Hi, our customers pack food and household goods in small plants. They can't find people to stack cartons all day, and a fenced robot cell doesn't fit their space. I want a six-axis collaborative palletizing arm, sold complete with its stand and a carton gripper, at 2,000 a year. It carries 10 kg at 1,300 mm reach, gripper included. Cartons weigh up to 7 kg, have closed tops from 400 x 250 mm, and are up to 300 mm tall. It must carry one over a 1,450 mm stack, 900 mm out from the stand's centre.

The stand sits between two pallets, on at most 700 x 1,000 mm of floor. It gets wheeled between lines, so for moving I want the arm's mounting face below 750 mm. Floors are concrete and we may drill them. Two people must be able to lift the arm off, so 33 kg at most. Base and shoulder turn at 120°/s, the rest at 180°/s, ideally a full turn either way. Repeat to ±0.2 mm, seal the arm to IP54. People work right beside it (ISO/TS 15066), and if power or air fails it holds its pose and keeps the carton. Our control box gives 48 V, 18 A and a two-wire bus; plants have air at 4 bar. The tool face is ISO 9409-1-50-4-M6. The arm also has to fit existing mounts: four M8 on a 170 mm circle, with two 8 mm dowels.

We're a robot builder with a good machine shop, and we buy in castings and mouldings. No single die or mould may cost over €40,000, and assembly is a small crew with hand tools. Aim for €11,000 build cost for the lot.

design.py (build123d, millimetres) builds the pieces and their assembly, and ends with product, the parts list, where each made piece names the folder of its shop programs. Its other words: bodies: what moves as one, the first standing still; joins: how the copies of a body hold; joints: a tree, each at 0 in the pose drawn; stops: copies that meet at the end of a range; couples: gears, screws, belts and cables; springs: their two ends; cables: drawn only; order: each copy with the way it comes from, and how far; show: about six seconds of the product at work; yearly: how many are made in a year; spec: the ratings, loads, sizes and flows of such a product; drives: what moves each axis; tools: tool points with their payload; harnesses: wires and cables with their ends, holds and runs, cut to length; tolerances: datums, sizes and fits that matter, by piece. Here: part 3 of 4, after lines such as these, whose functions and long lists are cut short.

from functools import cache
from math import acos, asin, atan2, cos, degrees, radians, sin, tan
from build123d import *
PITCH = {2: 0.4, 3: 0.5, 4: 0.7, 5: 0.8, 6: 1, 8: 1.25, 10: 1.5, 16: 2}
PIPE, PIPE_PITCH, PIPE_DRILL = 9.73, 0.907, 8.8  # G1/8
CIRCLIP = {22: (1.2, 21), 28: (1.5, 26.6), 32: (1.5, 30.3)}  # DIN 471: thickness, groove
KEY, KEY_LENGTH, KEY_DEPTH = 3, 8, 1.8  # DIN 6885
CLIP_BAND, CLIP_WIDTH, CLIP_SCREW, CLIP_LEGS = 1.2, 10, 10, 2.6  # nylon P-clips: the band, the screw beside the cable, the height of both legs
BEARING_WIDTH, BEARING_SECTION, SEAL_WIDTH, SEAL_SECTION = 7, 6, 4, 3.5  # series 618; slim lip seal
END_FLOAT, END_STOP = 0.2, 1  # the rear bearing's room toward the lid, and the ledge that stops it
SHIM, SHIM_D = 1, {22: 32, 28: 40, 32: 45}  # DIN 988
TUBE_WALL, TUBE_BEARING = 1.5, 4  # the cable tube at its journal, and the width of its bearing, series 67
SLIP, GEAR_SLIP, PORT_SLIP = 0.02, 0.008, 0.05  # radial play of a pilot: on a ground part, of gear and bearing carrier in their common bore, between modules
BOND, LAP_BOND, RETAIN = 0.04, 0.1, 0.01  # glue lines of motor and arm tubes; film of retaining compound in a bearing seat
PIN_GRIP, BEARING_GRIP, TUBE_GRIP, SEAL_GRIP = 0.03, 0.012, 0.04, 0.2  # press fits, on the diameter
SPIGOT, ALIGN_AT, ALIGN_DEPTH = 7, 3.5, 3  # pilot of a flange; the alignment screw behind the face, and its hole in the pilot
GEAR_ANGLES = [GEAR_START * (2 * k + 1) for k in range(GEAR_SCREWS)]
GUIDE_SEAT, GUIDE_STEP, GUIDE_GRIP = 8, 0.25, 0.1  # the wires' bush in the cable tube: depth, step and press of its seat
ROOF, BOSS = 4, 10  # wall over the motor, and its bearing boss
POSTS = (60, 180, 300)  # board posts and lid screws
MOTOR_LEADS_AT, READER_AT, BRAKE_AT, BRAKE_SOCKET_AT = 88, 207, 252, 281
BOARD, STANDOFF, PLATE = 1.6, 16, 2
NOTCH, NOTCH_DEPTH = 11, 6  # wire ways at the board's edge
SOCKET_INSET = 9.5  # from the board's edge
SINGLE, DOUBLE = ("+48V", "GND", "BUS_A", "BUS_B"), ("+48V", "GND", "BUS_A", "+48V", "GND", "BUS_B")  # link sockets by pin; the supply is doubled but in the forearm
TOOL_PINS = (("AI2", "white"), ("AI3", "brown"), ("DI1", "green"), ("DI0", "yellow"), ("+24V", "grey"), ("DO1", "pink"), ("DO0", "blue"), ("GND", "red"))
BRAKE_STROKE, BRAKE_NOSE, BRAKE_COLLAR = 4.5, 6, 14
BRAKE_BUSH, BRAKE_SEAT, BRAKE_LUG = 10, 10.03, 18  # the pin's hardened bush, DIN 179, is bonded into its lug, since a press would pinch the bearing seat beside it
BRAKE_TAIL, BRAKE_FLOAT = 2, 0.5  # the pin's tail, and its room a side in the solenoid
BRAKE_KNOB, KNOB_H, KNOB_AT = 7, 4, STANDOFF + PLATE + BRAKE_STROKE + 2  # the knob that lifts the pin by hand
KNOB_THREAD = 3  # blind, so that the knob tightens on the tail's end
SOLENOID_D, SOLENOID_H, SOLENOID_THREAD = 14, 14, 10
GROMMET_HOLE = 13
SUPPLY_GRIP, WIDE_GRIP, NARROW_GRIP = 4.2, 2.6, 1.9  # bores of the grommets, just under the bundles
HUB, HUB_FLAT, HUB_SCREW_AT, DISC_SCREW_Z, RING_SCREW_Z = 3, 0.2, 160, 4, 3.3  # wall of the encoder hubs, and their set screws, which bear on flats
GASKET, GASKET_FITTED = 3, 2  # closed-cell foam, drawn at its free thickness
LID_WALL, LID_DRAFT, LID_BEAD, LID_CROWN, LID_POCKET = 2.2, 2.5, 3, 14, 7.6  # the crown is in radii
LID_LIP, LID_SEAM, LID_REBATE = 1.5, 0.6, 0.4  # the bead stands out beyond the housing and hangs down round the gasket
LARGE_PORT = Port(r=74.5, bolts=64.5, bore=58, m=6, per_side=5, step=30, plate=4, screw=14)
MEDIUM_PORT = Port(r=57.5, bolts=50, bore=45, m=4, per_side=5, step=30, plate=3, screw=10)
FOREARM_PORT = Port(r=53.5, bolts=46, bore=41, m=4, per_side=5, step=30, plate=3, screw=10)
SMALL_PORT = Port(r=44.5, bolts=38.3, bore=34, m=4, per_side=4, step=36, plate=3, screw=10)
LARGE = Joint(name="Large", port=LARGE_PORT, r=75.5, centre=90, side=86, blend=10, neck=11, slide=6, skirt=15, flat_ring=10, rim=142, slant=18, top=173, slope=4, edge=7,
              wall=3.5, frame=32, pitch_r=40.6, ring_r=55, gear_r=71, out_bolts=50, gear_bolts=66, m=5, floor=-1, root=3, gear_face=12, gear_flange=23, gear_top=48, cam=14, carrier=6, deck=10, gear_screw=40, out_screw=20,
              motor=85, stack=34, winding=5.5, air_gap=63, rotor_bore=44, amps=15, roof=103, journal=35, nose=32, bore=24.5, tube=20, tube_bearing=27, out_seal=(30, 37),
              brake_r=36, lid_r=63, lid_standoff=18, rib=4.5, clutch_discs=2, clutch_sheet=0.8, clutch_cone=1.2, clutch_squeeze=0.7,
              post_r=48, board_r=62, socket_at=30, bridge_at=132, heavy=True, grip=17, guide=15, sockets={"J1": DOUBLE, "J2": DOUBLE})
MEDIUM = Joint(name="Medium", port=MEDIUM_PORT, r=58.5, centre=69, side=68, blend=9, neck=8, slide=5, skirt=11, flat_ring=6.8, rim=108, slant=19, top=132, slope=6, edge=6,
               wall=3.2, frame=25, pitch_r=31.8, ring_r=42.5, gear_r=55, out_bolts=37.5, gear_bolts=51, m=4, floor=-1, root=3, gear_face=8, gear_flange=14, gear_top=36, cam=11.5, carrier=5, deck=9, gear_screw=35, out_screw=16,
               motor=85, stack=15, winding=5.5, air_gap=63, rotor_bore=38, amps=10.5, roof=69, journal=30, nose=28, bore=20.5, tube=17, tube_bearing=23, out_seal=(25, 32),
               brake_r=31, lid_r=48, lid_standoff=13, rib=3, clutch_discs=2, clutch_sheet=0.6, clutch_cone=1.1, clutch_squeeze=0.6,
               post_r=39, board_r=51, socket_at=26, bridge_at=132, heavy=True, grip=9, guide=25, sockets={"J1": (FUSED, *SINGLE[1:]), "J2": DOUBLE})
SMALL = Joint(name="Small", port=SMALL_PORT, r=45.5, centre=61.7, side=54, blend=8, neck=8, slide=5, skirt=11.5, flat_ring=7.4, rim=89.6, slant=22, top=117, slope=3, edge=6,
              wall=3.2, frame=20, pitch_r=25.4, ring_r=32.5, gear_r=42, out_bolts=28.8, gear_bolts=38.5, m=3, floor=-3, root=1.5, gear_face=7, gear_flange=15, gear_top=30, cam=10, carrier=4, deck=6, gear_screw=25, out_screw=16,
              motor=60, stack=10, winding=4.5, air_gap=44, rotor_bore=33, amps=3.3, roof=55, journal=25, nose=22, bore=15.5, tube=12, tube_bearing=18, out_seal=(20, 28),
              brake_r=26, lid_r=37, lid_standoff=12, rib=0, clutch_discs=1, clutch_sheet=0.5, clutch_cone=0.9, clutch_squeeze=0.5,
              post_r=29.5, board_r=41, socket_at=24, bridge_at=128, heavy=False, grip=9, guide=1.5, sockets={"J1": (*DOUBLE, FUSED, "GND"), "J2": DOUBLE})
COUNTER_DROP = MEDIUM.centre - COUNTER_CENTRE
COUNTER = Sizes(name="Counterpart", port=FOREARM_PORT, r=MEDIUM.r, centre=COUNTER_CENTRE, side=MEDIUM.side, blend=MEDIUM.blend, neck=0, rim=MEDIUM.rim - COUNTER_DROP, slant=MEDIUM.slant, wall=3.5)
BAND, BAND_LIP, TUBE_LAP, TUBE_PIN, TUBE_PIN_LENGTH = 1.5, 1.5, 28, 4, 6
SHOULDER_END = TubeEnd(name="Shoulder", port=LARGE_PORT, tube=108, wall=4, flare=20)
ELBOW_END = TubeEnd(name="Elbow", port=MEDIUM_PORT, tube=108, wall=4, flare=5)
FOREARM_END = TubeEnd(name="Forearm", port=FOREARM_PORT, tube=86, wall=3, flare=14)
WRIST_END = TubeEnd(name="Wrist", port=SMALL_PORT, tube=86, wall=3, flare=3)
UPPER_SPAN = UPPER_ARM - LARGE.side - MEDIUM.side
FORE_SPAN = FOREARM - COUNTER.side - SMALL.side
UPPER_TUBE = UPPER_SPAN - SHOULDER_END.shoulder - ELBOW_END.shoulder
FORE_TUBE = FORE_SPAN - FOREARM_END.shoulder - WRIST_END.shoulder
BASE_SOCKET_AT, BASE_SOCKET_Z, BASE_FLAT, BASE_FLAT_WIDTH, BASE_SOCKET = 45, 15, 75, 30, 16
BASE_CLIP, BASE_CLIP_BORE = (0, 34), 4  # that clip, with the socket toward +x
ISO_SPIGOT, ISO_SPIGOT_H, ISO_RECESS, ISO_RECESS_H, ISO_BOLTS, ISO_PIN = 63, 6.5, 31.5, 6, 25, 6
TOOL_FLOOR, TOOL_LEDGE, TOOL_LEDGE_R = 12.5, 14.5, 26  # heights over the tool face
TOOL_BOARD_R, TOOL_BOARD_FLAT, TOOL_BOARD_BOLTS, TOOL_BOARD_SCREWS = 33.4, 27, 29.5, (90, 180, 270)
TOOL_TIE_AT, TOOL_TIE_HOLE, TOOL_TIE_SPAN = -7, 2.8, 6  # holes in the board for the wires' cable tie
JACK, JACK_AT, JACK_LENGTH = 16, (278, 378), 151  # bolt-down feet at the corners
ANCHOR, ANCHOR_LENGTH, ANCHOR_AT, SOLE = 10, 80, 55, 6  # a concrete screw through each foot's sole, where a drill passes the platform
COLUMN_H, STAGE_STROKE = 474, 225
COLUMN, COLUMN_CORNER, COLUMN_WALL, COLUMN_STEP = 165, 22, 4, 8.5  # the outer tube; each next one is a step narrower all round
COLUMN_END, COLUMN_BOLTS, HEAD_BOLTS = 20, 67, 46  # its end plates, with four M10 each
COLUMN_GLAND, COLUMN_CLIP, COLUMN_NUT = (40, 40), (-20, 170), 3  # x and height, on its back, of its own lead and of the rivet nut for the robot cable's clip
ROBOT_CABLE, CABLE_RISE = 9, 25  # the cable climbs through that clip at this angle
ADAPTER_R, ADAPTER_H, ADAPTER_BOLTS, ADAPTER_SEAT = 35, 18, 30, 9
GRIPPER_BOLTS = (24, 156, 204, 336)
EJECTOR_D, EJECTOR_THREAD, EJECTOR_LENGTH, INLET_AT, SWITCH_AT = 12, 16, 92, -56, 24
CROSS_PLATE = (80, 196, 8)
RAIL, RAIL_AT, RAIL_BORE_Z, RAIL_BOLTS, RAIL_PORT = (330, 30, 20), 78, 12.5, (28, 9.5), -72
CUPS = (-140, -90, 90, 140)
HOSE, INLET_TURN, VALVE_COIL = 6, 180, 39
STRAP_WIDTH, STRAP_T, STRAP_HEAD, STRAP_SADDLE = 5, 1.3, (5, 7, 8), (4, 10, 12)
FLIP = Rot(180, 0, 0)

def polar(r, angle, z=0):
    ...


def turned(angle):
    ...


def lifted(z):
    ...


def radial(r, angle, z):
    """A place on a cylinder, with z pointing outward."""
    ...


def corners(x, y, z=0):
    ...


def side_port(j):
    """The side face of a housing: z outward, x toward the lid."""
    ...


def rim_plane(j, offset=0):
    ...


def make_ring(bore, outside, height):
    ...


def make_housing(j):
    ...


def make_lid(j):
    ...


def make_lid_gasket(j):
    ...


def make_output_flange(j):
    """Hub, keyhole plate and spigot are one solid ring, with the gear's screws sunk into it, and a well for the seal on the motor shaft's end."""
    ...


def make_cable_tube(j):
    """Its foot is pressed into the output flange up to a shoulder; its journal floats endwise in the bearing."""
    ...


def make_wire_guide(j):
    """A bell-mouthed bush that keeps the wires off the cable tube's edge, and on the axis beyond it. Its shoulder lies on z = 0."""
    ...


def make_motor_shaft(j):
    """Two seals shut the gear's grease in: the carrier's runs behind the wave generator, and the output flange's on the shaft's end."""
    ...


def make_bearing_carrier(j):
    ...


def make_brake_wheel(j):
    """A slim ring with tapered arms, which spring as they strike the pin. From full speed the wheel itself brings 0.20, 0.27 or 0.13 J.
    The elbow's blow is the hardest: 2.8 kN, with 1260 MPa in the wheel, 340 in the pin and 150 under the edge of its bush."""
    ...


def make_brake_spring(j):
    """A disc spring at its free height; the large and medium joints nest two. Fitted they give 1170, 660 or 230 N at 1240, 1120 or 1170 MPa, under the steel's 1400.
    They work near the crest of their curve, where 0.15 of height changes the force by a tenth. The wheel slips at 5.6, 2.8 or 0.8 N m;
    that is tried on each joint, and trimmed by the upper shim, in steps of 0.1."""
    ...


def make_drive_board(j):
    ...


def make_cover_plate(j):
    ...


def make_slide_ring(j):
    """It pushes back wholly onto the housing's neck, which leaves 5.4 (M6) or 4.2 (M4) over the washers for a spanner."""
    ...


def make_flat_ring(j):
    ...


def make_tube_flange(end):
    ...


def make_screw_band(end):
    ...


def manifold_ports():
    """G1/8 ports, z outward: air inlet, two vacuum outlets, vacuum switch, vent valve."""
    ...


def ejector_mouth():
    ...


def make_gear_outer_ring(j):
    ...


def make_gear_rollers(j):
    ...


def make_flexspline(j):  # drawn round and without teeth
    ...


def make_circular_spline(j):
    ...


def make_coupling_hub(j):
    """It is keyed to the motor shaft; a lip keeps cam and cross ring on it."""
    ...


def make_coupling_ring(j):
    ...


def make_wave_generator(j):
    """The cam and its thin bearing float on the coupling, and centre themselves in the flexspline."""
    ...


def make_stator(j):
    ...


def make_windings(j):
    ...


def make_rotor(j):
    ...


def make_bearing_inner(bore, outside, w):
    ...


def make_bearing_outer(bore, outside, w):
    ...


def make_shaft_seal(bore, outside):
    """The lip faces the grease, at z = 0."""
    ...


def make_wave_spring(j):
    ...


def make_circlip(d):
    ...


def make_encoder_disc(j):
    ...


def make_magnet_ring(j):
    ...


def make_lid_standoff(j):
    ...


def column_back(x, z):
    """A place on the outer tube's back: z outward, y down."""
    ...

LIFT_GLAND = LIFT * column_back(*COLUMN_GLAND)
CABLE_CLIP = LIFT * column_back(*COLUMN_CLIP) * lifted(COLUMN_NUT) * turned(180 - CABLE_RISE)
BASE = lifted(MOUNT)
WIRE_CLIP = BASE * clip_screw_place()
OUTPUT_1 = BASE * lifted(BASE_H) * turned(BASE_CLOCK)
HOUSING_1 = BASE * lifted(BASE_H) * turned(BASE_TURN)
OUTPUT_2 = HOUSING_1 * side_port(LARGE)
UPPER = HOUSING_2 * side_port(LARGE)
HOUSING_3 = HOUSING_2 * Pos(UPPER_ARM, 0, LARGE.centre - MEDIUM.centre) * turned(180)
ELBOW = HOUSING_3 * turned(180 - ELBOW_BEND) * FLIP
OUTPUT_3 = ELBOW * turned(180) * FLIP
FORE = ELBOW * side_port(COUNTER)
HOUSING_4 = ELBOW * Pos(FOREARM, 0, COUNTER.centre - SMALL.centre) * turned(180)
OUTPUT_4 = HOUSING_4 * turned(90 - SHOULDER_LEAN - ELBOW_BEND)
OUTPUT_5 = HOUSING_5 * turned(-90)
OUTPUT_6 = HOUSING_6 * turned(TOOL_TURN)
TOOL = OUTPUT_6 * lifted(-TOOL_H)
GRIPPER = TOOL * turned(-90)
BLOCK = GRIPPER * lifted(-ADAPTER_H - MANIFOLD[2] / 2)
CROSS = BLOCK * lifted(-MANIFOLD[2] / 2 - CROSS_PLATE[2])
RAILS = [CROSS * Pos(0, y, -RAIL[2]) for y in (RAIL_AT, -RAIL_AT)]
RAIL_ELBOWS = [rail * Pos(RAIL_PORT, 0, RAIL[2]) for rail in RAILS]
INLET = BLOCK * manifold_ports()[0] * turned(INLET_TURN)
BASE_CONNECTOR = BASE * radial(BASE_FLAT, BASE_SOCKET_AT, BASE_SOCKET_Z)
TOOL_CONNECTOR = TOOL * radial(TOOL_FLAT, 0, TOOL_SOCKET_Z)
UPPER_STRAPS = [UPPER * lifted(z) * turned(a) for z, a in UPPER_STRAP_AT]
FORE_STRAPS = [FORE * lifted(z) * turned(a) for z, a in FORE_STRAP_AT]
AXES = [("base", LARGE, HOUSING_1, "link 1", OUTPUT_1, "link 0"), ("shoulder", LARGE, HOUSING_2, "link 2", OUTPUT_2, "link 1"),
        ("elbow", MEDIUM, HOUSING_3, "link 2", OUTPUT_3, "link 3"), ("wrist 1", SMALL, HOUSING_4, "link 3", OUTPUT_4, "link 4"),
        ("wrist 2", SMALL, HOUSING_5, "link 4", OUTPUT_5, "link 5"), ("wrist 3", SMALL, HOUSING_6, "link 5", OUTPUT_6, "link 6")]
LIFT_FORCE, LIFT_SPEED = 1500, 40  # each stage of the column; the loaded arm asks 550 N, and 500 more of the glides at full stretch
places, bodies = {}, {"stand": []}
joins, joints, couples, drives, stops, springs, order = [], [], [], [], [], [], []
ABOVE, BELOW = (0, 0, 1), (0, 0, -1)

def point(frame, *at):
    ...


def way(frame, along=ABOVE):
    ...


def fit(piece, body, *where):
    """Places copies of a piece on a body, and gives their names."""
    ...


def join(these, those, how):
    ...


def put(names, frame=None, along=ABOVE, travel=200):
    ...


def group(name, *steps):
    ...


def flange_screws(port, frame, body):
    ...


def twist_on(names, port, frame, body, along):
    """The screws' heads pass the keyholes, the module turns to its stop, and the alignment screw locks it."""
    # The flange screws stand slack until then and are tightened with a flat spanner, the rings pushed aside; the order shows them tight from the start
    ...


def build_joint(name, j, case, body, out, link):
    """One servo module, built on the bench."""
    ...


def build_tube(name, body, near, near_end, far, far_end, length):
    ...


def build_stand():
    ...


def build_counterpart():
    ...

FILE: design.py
def build_tool_flange():
    screws = fit("Cap screw M3x6", "link 6", *[TOOL * Pos(polar(TOOL_BOARD_BOLTS, a, TOOL_LEDGE + BOARD)) for a in TOOL_BOARD_SCREWS])
    return group("tool flange", put(fit("Tool flange", "link 6", TOOL)), put(fit("Tool connector", "link 6", TOOL_CONNECTOR), TOOL_CONNECTOR),
                 put(fit("Tool board", "link 6", TOOL * lifted(TOOL_LEDGE)), TOOL), put(screws, TOOL), flange_screws(SMALL_PORT, OUTPUT_6, "link 6"))


def close_lid(j, case, body):
    lid = fit(f"{j.name} lid", body, case)
    gasket = fit(f"{j.name} lid gasket", body, case * Pos(LID_REBATE, 0, 0) * Location(rim_plane(j, GASKET_FITTED - GASKET + LID_REBATE * sin(radians(j.slant)))))
    join(gasket, lid, "glue")  # by its adhesive back
    order.append(put(group(lid[0].lower(), put(lid), put(gasket, case, BELOW, 60)), case, travel=120))
    order.append(put(fit("Lid screw", body, *[case * Pos(polar(j.lid_r, a, j.lid_seat + LID_WALL)) for a in POSTS]), case, travel=60))


def build_gripper():
    hand = "link 6"
    screwed_in = lambda piece, seat: put(fit(piece, hand, seat), seat)
    adapter = fit("Gripper adapter", hand, GRIPPER)
    dowel = fit("Tool dowel", hand, TOOL * Pos(ISO_BOLTS, 0, -ISO_PIN))
    join(dowel, adapter, "press")
    order.append(put(group("adapter", put(adapter), put(dowel, TOOL)), TOOL, BELOW, 60))
    order.append(put(fit("Cap screw M6x16", hand, *[TOOL * Pos(polar(ISO_BOLTS, a, -ADAPTER_SEAT)) * FLIP for a in range(45, 360, 90)]), TOOL, BELOW, 60))
    _, *outlets, switch, vent = [BLOCK * port for port in manifold_ports()]
    block = group("manifold", put(fit("Gripper manifold", hand, BLOCK)), screwed_in("Vacuum ejector", BLOCK * ejector_mouth()), screwed_in("Air valve", INLET),
                  screwed_in("Vent valve", vent), screwed_in("Vacuum switch", switch), *[screwed_in("Push-in fitting", seat) for seat in outlets])
    order.append(put(block, TOOL, BELOW, 60))
    rails = []
    for k, (rail, elbow) in enumerate(zip(RAILS, RAIL_ELBOWS)):
        cups = [put(fit("Suction cup fitting", hand, rail * Pos(x, 0, 0)) + fit("Suction cup", hand, rail * Pos(x, 0, 0)), rail, BELOW) for x in CUPS]
        plugs = [screwed_in("Screw plug", rail * radial(RAIL[0] / 2, a, RAIL_BORE_Z)) for a in (0, 180)]
        profile, ends = fit("Suction rail", hand, rail), [rail * radial(RAIL[0] / 2, a, RAIL[2] / 2) for a in (0, 180)]
        bumpers = fit("Rail bumper", hand, *ends)
        join(bumpers, profile, "press")  # stretched on
        rails.append(put(group(f"rail {k + 1}", put(profile), *plugs, screwed_in("Push-in elbow", elbow), *cups, *[put([cap], end) for cap, end in zip(bumpers, ends)]), rail, BELOW))
    screws = fit("Cap screw M5x16", hand, *[rail * Pos(p) for rail in RAILS for p in corners(*RAIL_BOLTS, RAIL[2] + CROSS_PLATE[2])])
    order.append(put(group("gripper frame", put(fit("Gripper plate", hand, CROSS)), *rails, put(screws, TOOL)), TOOL, BELOW, 60))
    order.append(put(fit("Cap screw M5x45", hand, *[CROSS * Pos(polar(ADAPTER_BOLTS, a)) * FLIP for a in GRIPPER_BOLTS]), TOOL, BELOW, 120))


J1, J2, J3, J4, J5, J6 = modules = [build_joint(*axis) for axis in AXES]
build_stand()
twist_on(J1.module, LARGE_PORT, OUTPUT_1, "link 0", ABOVE)
twist_on(J2.module, LARGE_PORT, OUTPUT_2, "link 1", ABOVE)
twist_on(build_tube("Upper arm tube", "link 2", UPPER, SHOULDER_END, HOUSING_3 * side_port(MEDIUM), ELBOW_END, UPPER_TUBE), LARGE_PORT, UPPER, "link 2", ABOVE)
twist_on(J3.module, MEDIUM_PORT, HOUSING_3 * side_port(MEDIUM), "link 2", BELOW)
twist_on(build_counterpart(), MEDIUM_PORT, OUTPUT_3, "link 3", BELOW)
twist_on(build_tube("Forearm tube", "link 3", FORE, FOREARM_END, HOUSING_4 * side_port(SMALL), WRIST_END, FORE_TUBE), FOREARM_PORT, FORE, "link 3", ABOVE)
twist_on(J4.module, SMALL_PORT, HOUSING_4 * side_port(SMALL), "link 3", BELOW)
twist_on(J5.module, SMALL_PORT, OUTPUT_4, "link 4", BELOW)
twist_on(J6.module, SMALL_PORT, OUTPUT_5, "link 5", BELOW)
twist_on(build_tool_flange(), SMALL_PORT, OUTPUT_6, "link 6", BELOW)
for module in modules:
    close_lid(module.j, module.case, module.body)
close_lid(MEDIUM, ELBOW * lifted(-COUNTER_DROP), "link 3")
build_gripper()
order.append(put(fit("Base plug", "link 0", BASE_CONNECTOR * lifted(8)), BASE_CONNECTOR, travel=60))
order.append(put(fit("Tool plug", "link 6", TOOL_CONNECTOR * lifted(4)), TOOL_CONNECTOR, travel=30))
for piece, body, tube, seats in (("Upper arm strap", "link 2", "Upper arm tube-1", UPPER_STRAPS), ("Forearm strap", "link 3", "Forearm tube-1", FORE_STRAPS)):
    straps = fit(piece, body, *seats)
    join(straps, [tube], "tie")
    order.append({"put": straps, "in_place": "tied"})
joints.sort(key=lambda joint: (joint["name"].endswith(("rotor", "clutch", "brake")), not joint["name"].endswith("lift")))

# ---------------------------------------------------------------- wiring
# 48 V, 18 A (350 W in use): from the control box and its fuse, through the base connector, and on two pairs of 9 A from board to board as far as the elbow.
# At rated torque and full speed a large joint draws 16 A, the elbow 11 and a wrist 3.5; the controller plans moves within the rail's 860 W.
# 48 V, 6.5 A: from the elbow board's 7 A fuse through the three wrists, which ask 5 A together with 10 kg at full speed; 1 A fuse ahead of the tool wires.
# The box's stop circuit slows the arm and cuts the supply, and the brakes fall in. Its braking resistor stays on the arm's side of that cut and takes what the motors return.
# RS-485: a twisted pair along the same way, ended on the tool board.
# 12 V, 0.3 A and 3.3 V, 0.15 A: stepped down on each drive board, for gate drivers and brake, and for both processors and the encoders.
# A second processor on each board watches position and current, reports on the bus, and must agree before the bridge runs or the brake lifts.
# 24 V, 0.6 A: made on the tool board, for the vacuum switch on DI0, the air valve on DO0 (open without current) and the vent valve on DO1 (shut without current),
# so that a stop drops no carton; if the air fails, the ejector's non-return flaps keep the vacuum.
# Each motor: leads to J3 of its board, two a phase (20 A) on the large and medium ones, and a bridge of 100 V transistors; 15, 10.5 and 3.3 A rated, 20, 14 and 5.2 A at peak.
# The windings give 0.233, 0.152 and 0.152 N m/A, which is 40 V peak between two leads at full speed.
# 24 V, 16 A: from the column's driver, which stands with the control box, through the column's own lead to its two motors and their Hall encoders.
# The same stop circuit cuts it, and the screws lock themselves.
# A converter there feeds the driver from the box's 48 V, with 9 A. The controller blocks the lift until the arm is bent and still.
# Each brake solenoid: two leads to J4, switched by Q7, 0.17 A. Both encoder heads are soldered into the board, at J5 and J6.
# The wires through the joints are loose, fine-stranded and PTFE-covered. They lie along the axis from the cone grommet's neck to the wire guide's mouth, and touch no metal edge.
# A full turn on that stretch alone, against what the wire bears, in degrees a metre:
# base and shoulder, 180 mm, 2000 of 2020 (AWG18); elbow, 148 mm, 2430 of 2550 (AWG20); wrists, 110 mm, 3260 of 3440 (AWG24, two a pole) or 3950 (AWG26, to the tool).
# The free length beyond the guide takes a share too: between their holds base and shoulder see 1400, wrists 1 and 2 see 2350.
harnesses = []


def inside(m, r, angle, z):
    return point(m.case, *polar(r, angle, z))


def out_through_shaft(m, free):
    """From socket J1 over the cover plate, through its grommet and down the cable tube."""
    j, ring = m.j, m.j.board_r - SOCKET_INSET
    return [{LARGE: 70, MEDIUM: 58, SMALL: 48}[j], inside(m, ring / 2.5, j.socket_at, j.plate_at + j.grip + 9), m.grommet, free, inside(m, 0, 0, j.shoulder), inside(m, 0, 0, -SPIGOT - j.guide)]


def in_through_port(m):
    """From the side port up through the board's notch to the edge grommet, and over into socket J2."""
    j, notch = m.j, m.j.board_r - NOTCH_DEPTH / 2
    return [inside(m, notch + {LARGE: -4, MEDIUM: 5, SMALL: 1}[j], 0, j.centre + 5), inside(m, notch + 1, 0, j.board_at), m.relief, {LARGE: 52, MEDIUM: 42, SMALL: 35}[j], inside(m, j.relief_r - 2, -j.socket_at / 2, j.board_top + (36 if j.heavy else 30))]


def link_wires(a, b, pins, size, amps, bus="AWG30"):
    """Supply wires between the pins given, and the two bus wires, which are twisted together without a jacket. a, b: the nets of the two sockets."""
    name = lambda p, q: a[p - 1] if a[p - 1] == b[q - 1] else f"{a[p - 1]}>{b[q - 1]}"
    supply = [[name(p, q), f"a.{p}", f"b.{q}", f"{size} PTFE flex {'black' if a[p - 1] == 'GND' else 'red'}", amps] for p, q in pins]
    pair = [[net, f"a.{a.index(net) + 1}", f"b.{b.index(net) + 1}", f"{bus} PTFE flex {colour}, twisted pair", 0.05] for net, colour in (("BUS_A", "white"), ("BUS_B", "black"))]
    return {"wires": supply + pair}


def clip_grip(clip, seat, bore):
    return {"by": clip, "at": point(seat, 0, -CLIP_SCREW, bore / 2 + CLIP_BAND), "along": way(seat, (1, 0, 0))}


GRIPS = {grommet: {"by": grommet, "at": inside(m, r, 0, m.j.plate_at + z), "along": way(m.case)} for m in modules for grommet, r, z in ((m.grommet, 0, m.j.grip), (m.relief, m.j.relief_r, PLATE / 2))}
GRIPS["base clip"] = clip_grip("Wire clip-1", WIRE_CLIP, BASE_CLIP_BORE)
GRIPS["column clip"] = clip_grip("Cable clip-1", CABLE_CLIP, ROBOT_CABLE)
GRIPS["tool tie"] = {"tie": "Tool board-1", "at": point(TOOL, TOOL_TIE_AT, 0, TOOL_LEDGE + BOARD + 2.2), "along": way(TOOL, (1, 0, 0)), "after": "Tool board-1"}


def link(name, after, a, b, run, conductors, **dress):
    holds = {stop: GRIPS[stop] for stop in run if isinstance(stop, str)}
    harnesses.append({"name": name, "after": after, "ends": {"a": a, "b": b}, "holds": holds, "runs": [{"via": ["a", *run, "b"], **dress}], **conductors})


# Each joint has its own wires: threaded up its cable tube, and housed at J1. Their far plug comes ready-made and passes the next joint's side port, so a joint is changed by pulling plugs
socket = lambda m, ref, **more: {"board": m.board, "ref": ref, **more}
RATED = {"amps": 7}  # Micro-Fit contacts on AWG20, two of them loaded
ALIKE = {"keyed": "not keyed: both sockets have the same pin order, and the joint also runs with them swapped"}
hub = lambda m: socket(m, "J1", fitted_in_place=True, **{LARGE: ALIKE, MEDIUM: RATED, SMALL: {}}[m.j])
port = lambda m: socket(m, "J2", **(ALIKE if m.j is LARGE else RATED if m is J4 else {}))
ONE_PAIR, TWO_PAIRS = [(1, 1), (2, 2)], [(1, 1), (2, 2), (4, 4), (5, 5)]
SUPPLY_WIRES = link_wires(DOUBLE, DOUBLE, TWO_PAIRS, "AWG18", 9, "AWG28")
WRIST_WIRES = link_wires(SMALL.sockets["J1"], DOUBLE, TWO_PAIRS, "AWG24", 3.25)
in_base = lambda *at: point(BASE * turned(BASE_SOCKET_AT), *at)

link("Base wires", J1.module[0], hub(J1), {"on": "Base connector-1", "by": "lead", "after": "Base connector-1", "at": point(BASE_CONNECTOR, 0, 0, -14), "out": way(BASE_CONNECTOR, BELOW),
                                           "pins": {str(k + 1): point(BASE_CONNECTOR, *polar(4.25, 60 * k, -14)) for k in range(6)}},
     [*out_through_shaft(J1, 282), in_base(-14, -6, 8), in_base(-38, 10, 10), in_base(-22, 33, 10), "base clip", 76], SUPPLY_WIRES)

link("Shoulder wires", J2.module[0], hub(J2), port(J1), [*out_through_shaft(J2, 256), *in_through_port(J1)], SUPPLY_WIRES)
*up_to_notch, _, loop, crest = in_through_port(J2)
link("Upper arm wires", J3.module[0], port(J2), port(J3), [loop, crest, J2.relief, 605, *up_to_notch[::-1], point(UPPER, 0, 0, 40), point(UPPER, 0, 0, UPPER_SPAN - 40), *in_through_port(J3)], SUPPLY_WIRES, cover="ties")
link("Forearm wires", J4.module[0], hub(J3), port(J4), [*out_through_shaft(J3, 740), point(ELBOW, 15, 0, COUNTER.centre - 15), point(FORE), point(FORE, 0, 0, FORE_SPAN - 40), *in_through_port(J4)],
     link_wires(MEDIUM.sockets["J1"], DOUBLE, ONE_PAIR, "AWG20", 6.5))
link("Wrist 1 wires", J5.module[0], hub(J4), port(J5), [*out_through_shaft(J4, 154), *in_through_port(J5)], WRIST_WIRES)
link("Wrist 2 wires", J6.module[0], hub(J5), port(J6), [*out_through_shaft(J5, 154), *in_through_port(J6)], WRIST_WIRES)
link("Tool wires", "@tool flange", hub(J6), {"board": "Tool board-1", "ref": "J1", "after": "Tool board-1"}, [*out_through_shaft(J6, 124), "tool tie", 5.6],
     link_wires(SMALL.sockets["J1"], SINGLE, [(7, 1), (8, 2)], "AWG26", 0.4))

for m in modules:
    j, notch = m.j, m.j.board_r - NOTCH_DEPTH / 2
    gauge, to_motor, to_brake = {LARGE: ("AWG18", 104, 27), MEDIUM: ("AWG20", 92, 20), SMALL: ("AWG22", 80, 16)}[j]
    phases = [phase for phase in (("OUTU", "blue"), ("V", "green"), ("OUTW", "yellow")) for _ in range(1 + j.heavy)]
    leads = {"on": m.windings, "by": "lead", "at": inside(m, j.winding_r, MOTOR_LEADS_AT, j.stack_top + j.winding), "out": way(m.case), "row": way(m.case, polar(1, MOTOR_LEADS_AT + 90)), "pitch": 1.75}
    link(f"{m.name.capitalize()} motor leads", f"@{m.name} board", leads, socket(m, "J3", fitted_in_place=True),
         [to_motor, inside(m, notch, MOTOR_LEADS_AT, j.board_at), inside(m, notch, MOTOR_LEADS_AT + 4, j.board_top + 16), inside(m, j.motor_socket_r + 2, j.bridge_at - 16, j.board_top + 25)],
         {"wires": [[net, f"a.{k}", f"b.{k}", f"{gauge} PTFE {colour}", j.amps / (1 + j.heavy)] for k, (net, colour) in enumerate(phases, 1)]})
    coil = m.case * turned(BRAKE_AT) * Pos(j.brake_r, 0, j.board_top + SOLENOID_H - 1) * turned(60)
    link(f"{m.name.capitalize()} brake leads", f"@{m.name} board", {"on": m.coil, "by": "lead", "at": point(coil, SOLENOID_D / 2, 0, 0), "out": way(coil, (1, 0, 0)), "row": way(coil, (0, 1, 0)), "pitch": 1},
         socket(m, "J4"), [to_brake], {"wires": [["+12V", "a.1", "b.1", "AWG28 red", 0.17], ["COIL", "a.2", "b.2", "AWG28 black", 0.17]]})

link("Tool connector wires", "Tool board-1", {"on": "Tool connector-1", "by": "lead", "at": point(TOOL_CONNECTOR, 0, 0, -7), "out": way(TOOL_CONNECTOR, BELOW),
                                              "pins": {str(k + 1): point(TOOL_CONNECTOR, *polar(1.6, 45 * k, -7)) for k in range(8)}},
     {"board": "Tool board-1", "ref": "J2", "fitted_in_place": True}, [20], {"wires": [[net, f"a.{k}", f"b.{k}", f"AWG28 {colour}", 0.6 if net in ("+24V", "GND") else 0.1] for k, (net, colour) in enumerate(TOOL_PINS, 1)]})


def lead(name, a, b, run, cable):
    holds = {stop: GRIPS[stop] for stop in run if isinstance(stop, str)}
    harnesses.append({"name": name, "ends": {"a": a, "b": b}, "holds": holds, "runs": [["a", *run, "b"]], "cables": [{"from": "a", "to": "b", **cable}]})


_, *OUTLETS, SWITCH, VENT = [BLOCK * seat for seat in manifold_ports()]
for name, outlet, elbow, k in zip(("Rear", "Front"), OUTLETS, RAIL_ELBOWS, (1, 2)):
    lead(f"{name} vacuum hose", {"on": f"Push-in fitting-{k}", "by": "fitting", "at": point(outlet, 0, 0, 14), "out": way(outlet)},
         {"on": f"Push-in elbow-{k}", "by": "fitting", "at": point(elbow, 20, 0, 14), "out": way(elbow, (1, 0, 0))}, [74], {"kind": "black PU hose 6x4", "d": HOSE})
harnesses.append({"name": "Gripper leads",
                  "ends": {"plug": {"on": "Tool connector-1", "drawn": "Tool plug-1", "by": "M8 8", "at": point(TOOL_CONNECTOR, 0, 0, 30), "out": way(TOOL_CONNECTOR)},
                           "fork": {"by": "splice", "body": "link 6", "at": point(TOOL_CONNECTOR, 0, 0, 44), "along": way(TOOL_CONNECTOR)},
                           "switch": {"on": "Vacuum switch-1", "by": "lead", "at": point(SWITCH, 0, 0, 27), "out": way(SWITCH)},
                           "vent": {"on": "Vent valve-1", "by": "lead", "at": point(VENT, -7.5, 0, 20), "out": way(VENT, (-1, 0, 0))},
                           "valve": {"on": "Air valve-1", "by": "lead", "at": point(INLET, 0, -VALVE_COIL, 14), "out": way(INLET, (0, -1, 0))}},
                  "runs": [["plug", 14, "fork", 70, "switch"], ["fork", 85, "valve"], ["fork", 65, "vent"]],
                  "cables": [{"kind": "5x0.14 sensor cable", "d": 4, "from": "plug", "to": "fork",
                              "cores": [[net, str(k), str(k), colour, 0.25 if net == "+24V" else 0.1] for k, (net, colour) in enumerate(TOOL_PINS, 1) if k > 3]},
                             {"kind": "3x0.14 sensor cable", "d": 3, "from": "fork", "to": "switch", "cores": [["+24V", "5", "1", "brown", 0.05], ["GND", "8", "2", "blue", 0.05], ["DI0", "4", "3", "black", 0.01]]},
                             {"kind": "2x0.14 sensor cable", "d": 3, "from": "fork", "to": "valve", "cores": [["+24V", "5", "1", "brown", 0.1], ["DO0", "7", "2", "blue", 0.1]]},
                             {"kind": "2x0.14 sensor cable", "d": 3, "from": "fork", "to": "vent", "cores": [["+24V", "5", "1", "brown", 0.1], ["DO1", "6", "2", "blue", 0.1]]}]})
LIFT_LOOP = [[170, 200, 620], [250, 330, 470], [250, 300, 330], [140, 140, 345]]  # slack for the column's stroke, behind it
FLOOR_WAY = [[-150, 125, 232], [-290, 190, 171], [-410, 190, 70]]  # from the clip over the platform's edge
lead("Robot cable", {"on": "Base connector-1", "drawn": "Base plug-1", "by": "M17 6", "at": point(BASE_CONNECTOR, 0, 0, 58), "out": way(BASE_CONNECTOR)},
     {"by": "open", "at": [-560, 190, 5], "out": [1, 0, 0]}, [980, *LIFT_LOOP, "column clip", 680, *FLOOR_WAY],
     {"kind": "4x1.5 + 2x0.25 screened robot cable", "d": ROBOT_CABLE, "cores": [[net, str(k), str(k), *(("white 0.25 mm2", 0.05) if "BUS" in net else ("red" if "+" in net else "black", 9))] for k, net in enumerate(DOUBLE, 1)]})
LIFT_CORES = [*[(net, colour, 8) for net, colour in (("M1+", "red"), ("M1-", "black"), ("M2+", "brown"), ("M2-", "blue"))],
              *[(net, f"{colour} 0.25 mm2", 0.05) for net, colour in (("HALL+", "pink"), ("HALL-", "grey"), ("H1A", "white"), ("H1B", "green"), ("H2A", "yellow"), ("H2B", "violet"))]]
lead("Column cable", {"on": "Column gland-1", "by": "lead", "at": point(LIFT_GLAND, 0, 0, 25), "out": way(LIFT_GLAND)},
     {"by": "open", "at": [330, 680, 5], "out": [-0.5, -0.87, 0]}, [720, [110, 250, 175], [195, 410, 160], [260, 540, 50]],
     {"kind": "4x1.5 + 6x0.25 screened cable", "d": 8.5, "cores": [[net, str(k), str(k), colour, amps] for k, (net, colour, amps) in enumerate(LIFT_CORES, 1)]})

# The air hose follows the robot cable's loop, and is strapped to the outside of the arm, with slack for palletizing; the controller's joint limits are set to that on site. It is only drawn
ELBOW_LOOP = (("link 2", -80, -145, 25), ("link 3", -25, -70, 45), ("link 3", 40, -62, -5), ("link 3", 68, -22, -8))  # it hangs in the elbow's crook, 415 long, and the straight arm takes 380
eye = lambda body, strap, end: [body, point(strap, end.tube / 2 + STRAP_T + HOSE / 2, 0, 0), way(strap)]
cables = [{"d": HOSE, "finish": "black rubber", "through": [
    ["stand", [-555, 199, 3], [1, 0, 0]], *[["stand", [x + 5, y + 9, z - 2]] for x, y, z in FLOOR_WAY[::-1]], ["stand", point(CABLE_CLIP, 0, -CLIP_SCREW, 15)],
    *[[body, [x, y + 12, z - 8]] for body, (x, y, z) in zip(("stand", "column middle", "column middle"), LIFT_LOOP[::-1])], ["link 0", [130, 220, 680]],
    ["link 1", point(HOUSING_1, 100, -85, 135)], ["link 1", point(HOUSING_1, 98, 0, 174)], ["link 2", point(UPPER, *polar(84, 200, 5))],
    *[eye("link 2", strap, SHOULDER_END) for strap in UPPER_STRAPS], *[[body, point(FORE, *at)] for body, *at in ELBOW_LOOP], eye("link 3", FORE_STRAPS[0], FOREARM_END),
    *[["link 3", point(FORE, *polar(49, angle, z))] for angle, z in ((29, 135), (45, 230), (66, 330))], eye("link 3", FORE_STRAPS[1], FOREARM_END),
    ["link 5", point(GRIPPER, 87, -72, 65)], ["link 6", point(GRIPPER, 10, -100, -12)], ["link 6", point(GRIPPER, -75, -120, -48)], ["link 6", point(GRIPPER, -145, -70, -30)],
    ["link 6", point(INLET, 20, 0, 14), way(INLET, (-1, 0, 0))]]}]

# ---------------------------------------------------------------- pieces
GREY, BLUE, BRIGHT = "#767b88 paint", "#b4d4ec plastic", "aluminium"


def made(name, material, finish, **more):
    return {name: {"folder": name.lower().replace(" ", "_"), "material": material, "finish": finish, **more}}


def bought(name, sold_as, material, finish, grams, **more):
    return {name: {"bought": sold_as, "material": material, "finish": finish, "grams": grams, **more}}


def thread(male, d, start, end, pitch=None, at=(0, 0)):
    return {"male": male, "d": d, "pitch": pitch or PITCH[d], "from": [*at[:2], start], "to": [*at[:2], end]}


def hub_thread(r, z):
    return [{"male": False, "d": 2, "pitch": PITCH[2], "from": [r + HUB, 0, z], "to": [r, 0, z]}]


def joint_pieces(j, gear_torque, gear_grams, motor_torque, motor_grams):
    size = j.name
    gear = f"strain wave reducer, hollow hat unit {j.frame}{', high-torque series' * j.heavy}, 100 to 1, {gear_torque} N m, with crossed roller bearing and Oldham coupling"
    motor = f"frameless torque motor {j.motor} x {j.stack}, bore {j.rotor_bore}, {motor_torque} N m, 48 V, {j.amps} A"
    bearing = f"thin section ball bearing {j.journal} x {j.journal + 2 * BEARING_SECTION} x {BEARING_WIDTH}, shielded"
    steady = f"thin section ball bearing {j.tube} x {j.tube_bearing} x {TUBE_BEARING}, shielded"
    taps = [thread(False, j.m, j.gear_face, j.gear_face + 9, at=polar(j.out_bolts, a)) for a in GEAR_ANGLES]
    return {**made(f"{size} housing", "aluminium A356", GREY),
            **made(f"{size} lid", "ASA", BLUE),
            **made(f"{size} lid gasket", "foam", "#2e3138 rubber"),
            **made(f"{size} output flange", "aluminium 6061-T6", BRIGHT),
            **made(f"{size} cable tube", "aluminium 6063-T6", BRIGHT),
            **made(f"{size} wire guide", "acetal (POM)", "white plastic"),
            **made(f"{size} motor shaft", "steel C45", "ground steel"),
            **made(f"{size} bearing carrier", "aluminium 6061-T6", BRIGHT),
            **made(f"{size} brake wheel", "steel C45", "blackened steel"),
            **made(f"{size} brake spring", "steel C45", "blackened steel", flexible=True),
            **made(f"{size} drive board", "FR4", "green"),
            **made(f"{size} cover plate", "aluminium 5052-H32", BRIGHT),
            **made(f"{size} slide ring", "PTFE", "light grey plastic"),
            **made(f"{size} flat ring", "rubber NBR", "black rubber"),
            **bought(f"{size} gear outer ring", gear, "bearing steel", "grey steel", gear_grams[0]),
            **bought(f"{size} gear crossed rollers", gear, "bearing steel", "bright steel", gear_grams[1]),
            **bought(f"{size} flexspline", gear, "alloy steel", "bright steel", gear_grams[2]),
            **bought(f"{size} circular spline", gear, "bearing steel", "grey steel", gear_grams[3], threads=taps),
            **bought(f"{size} wave generator", gear, "alloy steel", "blackened steel", gear_grams[4]),
            **bought(f"{size} Oldham hub", gear, "alloy steel", "blackened steel", gear_grams[5]),
            **bought(f"{size} Oldham ring", gear, "alloy steel", "grey steel", gear_grams[6]),
            **bought(f"{size} motor stator", motor, "laminated silicon steel", "steel", motor_grams[0]),
            **bought(f"{size} motor windings", motor, "copper, potted", "copper", motor_grams[1]),
            **bought(f"{size} motor rotor", motor, "steel ring with neodymium magnets", "nickel", motor_grams[2]),
            **bought(f"{size} bearing inner ring", bearing, "bearing steel", "ground steel", round(0.34 * j.journal)),
            **bought(f"{size} bearing outer ring", bearing, "bearing steel", "ground steel", round(0.52 * j.journal)),
            **bought(f"{size} shaft seal", f"radial lip seal G {j.journal} x {j.journal + 7} x {SEAL_WIDTH}", "rubber NBR", "black rubber", 2),
            **bought(f"{size} output seal", f"radial lip seal G {j.out_seal[0]} x {j.out_seal[1]} x {SEAL_WIDTH}", "rubber NBR", "black rubber", 2),
            **bought(f"{size} bearing wave spring", f"wave spring washer for a bore of {2 * (j.bearing_r - END_STOP):g}, 75 N", "spring steel", "bright steel", 1, flexible=True),
            **bought(f"{size} tube bearing inner ring", steady, "bearing steel", "ground steel", round(0.1 * j.tube, 1)),
            **bought(f"{size} tube bearing outer ring", steady, "bearing steel", "ground steel", round(0.16 * j.tube, 1)),
            **bought(f"{size} brake washer", f"shim ring DIN 988 {j.nose} x {SHIM_D[j.nose]} x {SHIM}", "spring steel", "bright steel", 4),
            **bought(f"{size} circlip", f"shaft circlip DIN 471 {j.nose} x {CIRCLIP[j.nose][0]}", "spring steel", "blackened steel", round(j.nose * CIRCLIP[j.nose][0] / 14, 1), flexible=True),
            **bought(f"{size} motor encoder disc", f"reflective optical encoder code wheel {2 * j.disc_r}, {40 * j.disc_r - 60} lines of 0.157 pitch, hub bore {j.disc_bore}", "aluminium", "chrome", 5, threads=hub_thread(j.disc_bore / 2, DISC_SCREW_Z)),
            **bought(f"{size} output encoder ring", f"magnetic absolute encoder ring {2 * j.disc_r}, {2 * j.disc_r} pole pairs of 3.14 pitch and a code track, hub bore {j.tube}", "aluminium", "dark grey", 7, threads=hub_thread(j.tube / 2, RING_SCREW_Z)),
            **bought(f"{size} lid standoff", f"female-female hexagon standoff M3 x {j.lid_standoff}, steel", "steel", "zinc steel", round(0.16 * j.lid_standoff, 1), threads=[thread(False, 3, j.lid_standoff, 0)])}


SOLENOID = f"tubular brake solenoid 12 V, 2 W, stroke {BRAKE_STROKE}, with sprung floating locking pin {BRAKE_NOSE} and release knob"
CASTOR = "swivel castor 100 mm, elastic rubber, plate 100 x 85, 150 kg"
LIFT_UNIT = (f"telescopic lifting column {COLUMN} x {COLUMN}, three sections, stroke {2 * STAGE_STROKE}, {LIFT_FORCE} N, {2 * LIFT_SPEED} mm/s, 250 N m moving and 2000 at rest, "
             "two self-locking lead screw actuators 24 V 8 A with Hall encoders and end switches")
FOOT_SET = f"bolt-down levelling foot M{JACK} x 125, steel sole 60 with lug, and its concrete screw anchor {ANCHOR} x {ANCHOR_LENGTH}, 6 kN"
CUP = "bellows suction cup 40 mm, 1.5 folds, silicone, G1/8 male, 42 N"
pipe_end = lambda length: [thread(True, PIPE, 0, length, PIPE_PITCH)]
standard = {"Cap screw": "ISO4762", "Sunk screw": "ISO10642", "Alignment screw": "ISO4762", "Hub screw": "ISO4026"}
pieces = {
    **joint_pieces(LARGE, 178, (1020, 35, 150, 1005, 375, 36, 9), 3.5, (508, 137, 370)),  # the copper in the slots counts with the stator
    **joint_pieces(MEDIUM, 87, (530, 19, 88, 430, 154, 28, 8), 1.6, (190, 137, 212)),
    **joint_pieces(SMALL, 40, (198, 9, 51, 170, 74, 20, 6), 0.5, (70, 55, 42)),
    **made("Elbow counterpart", "aluminium A356", GREY),
    **made("Upper arm tube", "aluminium 6063-T6", BRIGHT),
    **made("Forearm tube", "aluminium 6063-T6", BRIGHT),
    **{name: entry for end in (SHOULDER_END, ELBOW_END, FOREARM_END, WRIST_END)
       for name, entry in {**made(f"{end.name} tube flange", "aluminium 6061-T6", BRIGHT), **made(f"{end.name} screw band", "rubber NBR", "black rubber")}.items()},
    **made("Base flange", "aluminium 6061-T6", BRIGHT),
    **made("Tool flange", "aluminium 6061-T6", BRIGHT),
    **made("Tool board", "FR4", "green"),
    **made("Platform", "mild steel S235", "zinc steel"),
    **made("Column foot", "aluminium 6061-T6", BRIGHT),
    **made("Head plate", "mild steel S235", "zinc steel"),
    **made("Gripper adapter", "aluminium 6061-T6", BRIGHT),
    **made("Gripper manifold", "aluminium 6061-T6", "#16161c anodised"),
    **made("Gripper plate", "aluminium 6061-T6", BRIGHT),
    **made("Suction rail", "aluminium 6063-T6", BRIGHT),
    **made("Rail bumper", "rubber NBR", "#c4c8ce rubber"),
    **bought("Brake solenoid", SOLENOID, "steel", "zinc steel", 14, threads=[thread(True, SOLENOID_THREAD, 0, -4.1, 0.75)]),
    **bought("Brake pin", SOLENOID, "hardened steel", "bright steel", 7.2, threads=[thread(True, BRAKE_TAIL, KNOB_AT + KNOB_THREAD, KNOB_AT - 1)]),
    **bought("Brake knob", SOLENOID, "steel", "bright steel", 1.1, threads=[thread(False, BRAKE_TAIL, 0, KNOB_THREAD)]),
    **bought("Brake bush", f"hardened drill bush DIN 179 A {BRAKE_NOSE} x {BRAKE_BUSH} x {BOSS}", "hardened steel", "ground steel", 4),
    **bought("Brake plunger", SOLENOID, "steel", "nickel", 1),
    **bought("Brake pin spring", SOLENOID, "spring steel", "steel", 0.1, flexible=True),
    **bought("Solenoid nut", "panel nut M10 x 0.75", "brass", "nickel", 1, threads=[thread(False, SOLENOID_THREAD, 0, 2, 0.75)]),
    **bought("Motor encoder reader", "reflective optical encoder reader for 0.157 pitch, three channels, 3.3 V", "plastic", "#3a322e plastic", 2),
    **bought("Output encoder sensor", "magnetic absolute encoder sensor for 3.14 pitch, pole count programmable, 18 bit SPI, 3.3 V", "plastic", "black plastic", 1),
    **bought("Parallel key", f"parallel key DIN 6885 A {KEY} x {KEY} x {KEY_LENGTH}", "steel C45", "steel", 0.5),
    **bought("Wide grommet", f"split rubber cone grommet, hole {GROMMET_HOLE}, bore {WIDE_GRIP}", "rubber NBR", "black rubber", 1),
    **bought("Narrow grommet", f"split rubber cone grommet, hole {GROMMET_HOLE}, bore {NARROW_GRIP}", "rubber NBR", "black rubber", 1),
    **bought("Supply grommet", f"split rubber cone grommet, hole {GROMMET_HOLE}, bore {SUPPLY_GRIP}", "rubber NBR", "black rubber", 1),
    **bought("Edge grommet", f"split rubber grommet, hole {SMALL.edge_hole}, bore {WIDE_GRIP}", "rubber NBR", "black rubber", 0.3),
    **bought("Supply edge grommet", f"split rubber grommet, hole {LARGE.edge_hole}, bore {SUPPLY_GRIP}", "rubber NBR", "black rubber", 0.4),
    **bought("Wire clip", f"nylon P-clip {BASE_CLIP_BORE} mm, 10 wide, M4, black", "PA6", "black plastic", 0.55),
    **bought("Cable clip", f"nylon P-clip {ROBOT_CABLE} mm, 10 wide, M4, black", "PA6", "black plastic", 0.8),
    **bought("Thermal pad", "thermal gap pad 7 x 40 x 3, 5 W/mK, adhesive on one side", "silicone", "grey rubber", 2.6),
    **bought("Flange screw M6", "hexagon screw with captive washer ISO 10644 M6 x 14, 10.9", "steel", "zinc steel", 7, threads=[thread(True, 6, 0, -LARGE_PORT.screw)]),
    **bought("Flange screw M4", "hexagon screw M4 x 10, 10.9, with captive small washer 8 x 0.8, ISO 10673 type S", "steel", "zinc steel", 2.3, threads=[thread(True, 4, 0, -SMALL_PORT.screw)]),
    **bought("Standoff M3x16", "male-female hexagon standoff M3 x 16 + 6, brass", "brass", "nickel", 3.5, threads=[thread(True, 3, 0, -6), thread(False, 3, 16, 9)]),
    **bought("Standoff M3x40", "male-female hexagon standoff M3 x 40 + 6, brass", "brass", "nickel", 8.8, threads=[thread(True, 3, 0, -6), thread(False, 3, 40, 33)]),
    **{name: {"bought": f"{standard[name.rpartition(' ')[0]]} {name.split()[-1]}"} for name in places if name.rpartition(" ")[0] in standard},
    **bought("Lid screw", "button head sealing screw M3 x 8, O-ring under the head", "stainless steel", "bright steel", 0.6, threads=[thread(True, 3, 0, -8)]),
    f"Lock nut M{JACK}": {"bought": f"ISO4035 M{JACK}"},
    "Tube pin": {"bought": f"ISO2338 {TUBE_PIN}x{TUBE_PIN_LENGTH}"},
    "Base dowel": {"bought": "ISO2338 8x16"},
    "Tool dowel": {"bought": "ISO2338 6x12"},
    **bought("Base connector", "M17 panel connector, 6 pins, 14 A, 63 V", "brass", "nickel", 35, threads=[thread(True, BASE_SOCKET, 0, -14, 1.5), thread(True, 17, 6, 14, 1)]),
    **bought("Base plug", "M17 cable plug, 6 pins, 14 A, 63 V", "plastic", "black plastic", 40, threads=[thread(False, 17, 0, 6, 1)]),
    **bought("Tool connector", "M8 panel connector, 8 pins, 1.5 A, 30 V", "brass", "nickel", 5, threads=[thread(True, 8, 0, -7, 1), thread(True, 8, 3, 10, 1)]),
    **bought("Tool plug", "M8 cable plug, 8 pins, moulded", "plastic", "black plastic", 6, threads=[thread(False, 8, 0, 6, 1)]),
    **bought("Column floor", LIFT_UNIT, "aluminium", BRIGHT, 1400, threads=[thread(False, 10, 0, COLUMN_END, at=at) for at in corners(COLUMN_BOLTS, COLUMN_BOLTS)]),
    **bought("Column outer tube", LIFT_UNIT, "aluminium", "white paint", 2700,
             threads=[{"male": False, "d": 4, "pitch": PITCH[4], "from": point(column_back(*COLUMN_CLIP), 0, 0, COLUMN_NUT), "to": point(column_back(*COLUMN_CLIP), 0, 0, -COLUMN_WALL)}]),
    **bought("Column middle tube", LIFT_UNIT, "aluminium", BRIGHT, 2900),
    **bought("Column inner tube", LIFT_UNIT, "aluminium", BRIGHT, 3200, threads=[thread(False, 10, COLUMN_H, COLUMN_H - COLUMN_END, at=at) for at in corners(HEAD_BOLTS, HEAD_BOLTS)]),
    **bought("Column lower collar", LIFT_UNIT, "acetal", "black plastic", 160),
    **bought("Column upper collar", LIFT_UNIT, "acetal", "black plastic", 145),
    **bought("Column lower glide", LIFT_UNIT, "acetal", "black plastic", 110),
    **bought("Column upper glide", LIFT_UNIT, "acetal", "black plastic", 100),
    **bought("Column actuator", LIFT_UNIT, "steel", "grey steel", 2300),
    **bought("Column push rod", LIFT_UNIT, "steel", "bright steel", 750),
    **bought("Column gland", LIFT_UNIT, "PA6", "black plastic", 8),
    **bought("Castor fork", CASTOR, "steel", "zinc steel", 560),
    **bought("Castor wheel", CASTOR, "rubber", "#27348b rubber", 270),
    **bought("Levelling foot", FOOT_SET, "steel", "blackened steel", 520, threads=[thread(True, JACK, 26, JACK_LENGTH)]),
    **bought("Floor anchor", FOOT_SET, "steel", "zinc steel", 20),
    **bought("Suction cup fitting", CUP, "brass", "nickel", 12.3, threads=pipe_end(7.5)),
    **bought("Suction cup", CUP, "silicone rubber", "translucent white", 6.6, flexible=True),
    **bought("Vacuum ejector", "two-stage vacuum ejector cartridge with non-return valve and silencer, M16 x 1.5, 4 bar, -75 kPa", "plastic", "black plastic", 28, threads=[thread(True, EJECTOR_THREAD, 0, -9, 1.5)]),
    **bought("Vacuum switch", "vacuum switch G1/8, 12 to 24 V, PNP", "plastic", "black plastic", 20, threads=pipe_end(-5.5)),
    **bought("Push-in fitting", "push-in fitting G1/8 for hose 6", "brass", "nickel", 10, threads=pipe_end(-5.5)),
    **bought("Push-in elbow", "push-in elbow G1/8 for hose 6", "plastic", "black plastic", 12, threads=pipe_end(-5.5)),
    **bought("Air valve", "2/2 solenoid valve, normally open, 24 V 2.5 W, 100 l/min, G1/8 and hose 6", "plastic", "black plastic", 45, threads=pipe_end(-5.5)),
    **bought("Vent valve", "2/2 solenoid vacuum release valve, normally closed, 24 V 2.5 W, G1/8, filtered vent", "plastic", "black plastic", 30, threads=pipe_end(-5.5)),
    **bought("Screw plug", "screw plug DIN 908 G1/8, with seal", "steel", "zinc steel", 7, threads=pipe_end(-8)),
    **bought("Upper arm strap", "cable tie 4.8 x 370 with hose eye", "PA6", "black plastic", 2.5, flexible=True),
    **bought("Forearm strap", "cable tie 4.8 x 300 with hose eye", "PA6", "black plastic", 2, flexible=True),
}


def toleranced(r, z, size, position=0.025):
    return {"at": [round(v, 3) for v in polar(r, 200, z)], "size": size, "position": position}


def joint_tolerances(j):
    """The seats that keep gear, motor shaft and cable tube on one axis, and the press fits that alone hold the cable tube and its guide.
    Where a size is drawn with its play, the band lies about it or inside it, and adds none."""
    seat = [-0.015, 0.005]
    return {f"{j.name} housing": {"features": [toleranced(j.gear_r, j.gear_top, "H7"), toleranced(j.bearing_r + RETAIN, j.roof + 3, seat)]},
            f"{j.name} bearing carrier": {"features": [toleranced(j.gear_r - GEAR_SLIP, j.gear_top + 2, "js6"), toleranced(j.bearing_r + RETAIN, j.front_bearing + 3, seat)]},
            f"{j.name} output flange": {"features": [toleranced(j.pilot_r - GEAR_SLIP, j.gear_face + 1, "js6"), toleranced(j.tube / 2, 0, "H7")]},
            f"{j.name} cable tube": {"features": [toleranced((j.tube + TUBE_GRIP) / 2, 0, "js7"), toleranced(j.guide_r, GUIDE_SEAT / 2 - SPIGOT, "H7")]},
            f"{j.name} wire guide": {"features": [toleranced(j.guide_r + GUIDE_GRIP / 2, GUIDE_SEAT / 2, [-0.02, 0.1], position=0.2)]}}


def raised(stage):
    return {"lower lift": stage, "upper lift": stage}


def copies(piece, shape):
    return [place * shape for place in places[piece]]


if __name__ == "__main__":
    assembly = Compound(children=[
        *copies("Large housing", make_housing(LARGE)),  # Large housing
        *copies("Large lid", make_lid(LARGE)),  # Large lid
        *copies("Large lid gasket", make_lid_gasket(LARGE)),  # Large lid gasket
        *copies("Large output flange", make_output_flange(LARGE)),  # Large output flange
        *copies("Large cable tube", make_cable_tube(LARGE)),  # Large cable tube
        *copies("Large wire guide", make_wire_guide(LARGE)),  # Large wire guide
        *copies("Large motor shaft", make_motor_shaft(LARGE)),  # Large motor shaft
        *copies("Large bearing carrier", make_bearing_carrier(LARGE)),  # Large bearing carrier
        *copies("Large brake wheel", make_brake_wheel(LARGE)),  # Large brake wheel
        *copies("Large drive board", make_drive_board(LARGE)),  # Large drive board
        *copies("Large cover plate", make_cover_plate(LARGE)),  # Large cover plate
        *copies("Large slide ring", make_slide_ring(LARGE)),  # Large slide ring
        *copies("Large flat ring", make_flat_ring(LARGE)),  # Large flat ring
        *copies("Large gear outer ring", make_gear_outer_ring(LARGE)),  # Large gear outer ring
        *copies("Large gear crossed rollers", make_gear_rollers(LARGE)),  # Large gear crossed rollers
        *copies("Large flexspline", make_flexspline(LARGE)),  # Large flexspline
        *copies("Large circular spline", make_circular_spline(LARGE)),  # Large circular spline
        *copies("Large wave generator", make_wave_generator(LARGE)),  # Large wave generator
        *copies("Large Oldham hub", make_coupling_hub(LARGE)),  # Large Oldham hub
        *copies("Large Oldham ring", make_coupling_ring(LARGE)),  # Large Oldham ring
        *copies("Large motor stator", make_stator(LARGE)),  # Large motor stator
        *copies("Large motor windings", make_windings(LARGE)),  # Large motor windings
        *copies("Large motor rotor", make_rotor(LARGE)),  # Large motor rotor
        *copies("Large bearing inner ring", make_bearing_inner(LARGE.journal, 2 * LARGE.bearing_r, BEARING_WIDTH)),  # Large bearing inner ring
        *copies("Large bearing outer ring", make_bearing_outer(LARGE.journal, 2 * LARGE.bearing_r, BEARING_WIDTH)),  # Large bearing outer ring
        *copies("Large shaft seal", make_shaft_seal(LARGE.journal, LARGE.journal + 2 * SEAL_SECTION)),  # Large shaft seal
        *copies("Large output seal", make_shaft_seal(*LARGE.out_seal)),  # Large output seal
        *copies("Large bearing wave spring", make_wave_spring(LARGE)),  # Large bearing wave spring
        *copies("Large brake spring", make_brake_spring(LARGE)),  # Large brake spring
        *copies("Large tube bearing inner ring", make_bearing_inner(LARGE.tube, LARGE.tube_bearing, TUBE_BEARING)),  # Large tube bearing inner ring
        *copies("Large tube bearing outer ring", make_bearing_outer(LARGE.tube, LARGE.tube_bearing, TUBE_BEARING)),  # Large tube bearing outer ring
        *copies("Large brake washer", make_ring(LARGE.nose + 0.1, SHIM_D[LARGE.nose], SHIM)),  # Large brake washer
        *copies("Large circlip", make_circlip(LARGE.nose)),  # Large circlip
        *copies("Large motor encoder disc", make_encoder_disc(LARGE)),  # Large motor encoder disc
        *copies("Large output encoder ring", make_magnet_ring(LARGE)),  # Large output encoder ring
        *copies("Large lid standoff", make_lid_standoff(LARGE)),  # Large lid standoff
        *copies("Medium housing", make_housing(MEDIUM)),  # Medium housing
        *copies("Medium lid", make_lid(MEDIUM)),  # Medium lid
        *copies("Medium lid gasket", make_lid_gasket(MEDIUM)),  # Medium lid gasket
        *copies("Medium output flange", make_output_flange(MEDIUM)),  # Medium output flange
        *copies("Medium cable tube", make_cable_tube(MEDIUM)),  # Medium cable tube
        *copies("Medium wire guide", make_wire_guide(MEDIUM)),  # Medium wire guide
        *copies("Medium motor shaft", make_motor_shaft(MEDIUM)),  # Medium motor shaft
        *copies("Medium bearing carrier", make_bearing_carrier(MEDIUM)),  # Medium bearing carrier
        *copies("Medium brake wheel", make_brake_wheel(MEDIUM)),  # Medium brake wheel
        *copies("Medium drive board", make_drive_board(MEDIUM)),  # Medium drive board
        *copies("Medium cover plate", make_cover_plate(MEDIUM)),  # Medium cover plate
        *copies("Medium slide ring", make_slide_ring(MEDIUM)),  # Medium slide ring
        *copies("Medium flat ring", make_flat_ring(MEDIUM)),  # Medium flat ring
        *copies("Medium gear outer ring", make_gear_outer_ring(MEDIUM)),  # Medium gear outer ring
        *copies("Medium gear crossed rollers", make_gear_rollers(MEDIUM)),  # Medium gear crossed rollers
        *copies("Medium flexspline", make_flexspline(MEDIUM)),  # Medium flexspline
        *copies("Medium circular spline", make_circular_spline(MEDIUM)),  # Medium circular spline
        *copies("Medium wave generator", make_wave_generator(MEDIUM)),  # Medium wave generator
        *copies("Medium Oldham hub", make_coupling_hub(MEDIUM)),  # Medium Oldham hub
        *copies("Medium Oldham ring", make_coupling_ring(MEDIUM)),  # Medium Oldham ring
        *copies("Medium motor stator", make_stator(MEDIUM)),  # Medium motor stator
        *copies("Medium motor windings", make_windings(MEDIUM)),  # Medium motor windings

        *copies("Medium motor rotor", make_rotor(MEDIUM)),  # Medium motor rotor
        *copies("Medium bearing inner ring", make_bearing_inner(MEDIUM.journal, 2 * MEDIUM.bearing_r, BEARING_WIDTH)),  # Medium bearing inner ring
        *copies("Medium bearing outer ring", make_bearing_outer(MEDIUM.journal, 2 * MEDIUM.bearing_r, BEARING_WIDTH)),  # Medium bearing outer ring
        *copies("Medium shaft seal", make_shaft_seal(MEDIUM.journal, MEDIUM.journal + 2 * SEAL_SECTION)),  # Medium shaft seal
        *copies("Medium output seal", make_shaft_seal(*MEDIUM.out_seal)),  # Medium output seal
        *copies("Medium bearing wave spring", make_wave_spring(MEDIUM)),  # Medium bearing wave spring
        *copies("Medium brake spring", make_brake_spring(MEDIUM)),  # Medium brake spring
        *copies("Medium tube bearing inner ring", make_bearing_inner(MEDIUM.tube, MEDIUM.tube_bearing, TUBE_BEARING)),  # Medium tube bearing inner ring
        *copies("Medium tube bearing outer ring", make_bearing_outer(MEDIUM.tube, MEDIUM.tube_bearing, TUBE_BEARING)),  # Medium tube bearing outer ring
        *copies("Medium brake washer", make_ring(MEDIUM.nose + 0.1, SHIM_D[MEDIUM.nose], SHIM)),  # Medium brake washer
        *copies("Medium circlip", make_circlip(MEDIUM.nose)),  # Medium circlip
        *copies("Medium motor encoder disc", make_encoder_disc(MEDIUM)),  # Medium motor encoder disc
        *copies("Medium output encoder ring", make_magnet_ring(MEDIUM)),  # Medium output encoder ring
        *copies("Medium lid standoff", make_lid_standoff(MEDIUM)),  # Medium lid standoff
        *copies("Small housing", make_housing(SMALL)),  # Small housing
        *copies("Small lid", make_lid(SMALL)),  # Small lid
        *copies("Small lid gasket", make_lid_gasket(SMALL)),  # Small lid gasket
        *copies("Small output flange", make_output_flange(SMALL)),  # Small output flange
        *copies("Small cable tube", make_cable_tube(SMALL)),  # Small cable tube
        *copies("Small wire guide", make_wire_guide(SMALL)),  # Small wire guide
        *copies("Small motor shaft", make_motor_shaft(SMALL)),  # Small motor shaft
        *copies("Small bearing carrier", make_bearing_carrier(SMALL)),  # Small bearing carrier
        *copies("Small brake wheel", make_brake_wheel(SMALL)),  # Small brake wheel
        *copies("Small drive board", make_drive_board(SMALL)),  # Small drive board
        *copies("Small cover plate", make_cover_plate(SMALL)),  # Small cover plate
        *copies("Small slide ring", make_slide_ring(SMALL)),  # Small slide ring
        *copies("Small flat ring", make_flat_ring(SMALL)),  # Small flat ring
        *copies("Small gear outer ring", make_gear_outer_ring(SMALL)),  # Small gear outer ring
        *copies("Small gear crossed rollers", make_gear_rollers(SMALL)),  # Small gear crossed rollers
        *copies("Small flexspline", make_flexspline(SMALL)),  # Small flexspline
        *copies("Small circular spline", make_circular_spline(SMALL)),  # Small circular spline
        *copies("Small wave generator", make_wave_generator(SMALL)),  # Small wave generator
        *copies("Small Oldham hub", make_coupling_hub(SMALL)),  # Small Oldham hub
        *copies("Small Oldham ring", make_coupling_ring(SMALL)),  # Small Oldham ring
        *copies("Small motor stator", make_stator(SMALL)),  # Small motor stator
        *copies("Small motor windings", make_windings(SMALL)),  # Small motor windings
        *copies("Small motor rotor", make_rotor(SMALL)),  # Small motor rotor
        *copies("Small bearing inner ring", make_bearing_inner(SMALL.journal, 2 * SMALL.bearing_r, BEARING_WIDTH)),  # Small bearing inner ring
        *copies("Small bearing outer ring", make_bearing_outer(SMALL.journal, 2 * SMALL.bearing_r, BEARING_WIDTH)),  # Small bearing outer ring
        *copies("Small shaft seal", make_shaft_seal(SMALL.journal, SMALL.journal + 2 * SEAL_SECTION)),  # Small shaft seal
        *copies("Small output seal", make_shaft_seal(*SMALL.out_seal)),  # Small output seal
        *copies("Small bearing wave spring", make_wave_spring(SMALL)),  # Small bearing wave spring
        *copies("Small brake spring", make_brake_spring(SMALL)),  # Small brake spring
        *copies("Small tube bearing inner ring", make_bearing_inner(SMALL.tube, SMALL.tube_bearing, TUBE_BEARING)),  # Small tube bearing inner ring
        *copies("Small tube bearing outer ring", make_bearing_outer(SMALL.tube, SMALL.tube_bearing, TUBE_BEARING)),  # Small tube bearing outer ring
        *copies("Small brake washer", make_ring(SMALL.nose + 0.1, SHIM_D[SMALL.nose], SHIM)),  # Small brake washer
        *copies("Small circlip", make_circlip(SMALL.nose)),  # Small circlip
        *copies("Small motor encoder disc", make_encoder_disc(SMALL)),  # Small motor encoder disc
        *copies("Small output encoder ring", make_magnet_ring(SMALL)),  # Small output encoder ring
        *copies("Small lid standoff", make_lid_standoff(SMALL)),  # Small lid standoff
        *copies("Shoulder tube flange", make_tube_flange(SHOULDER_END)),  # Shoulder tube flange
        *copies("Shoulder screw band", make_screw_band(SHOULDER_END)),  # Shoulder screw band
        *copies("Elbow tube flange", make_tube_flange(ELBOW_END)),  # Elbow tube flange
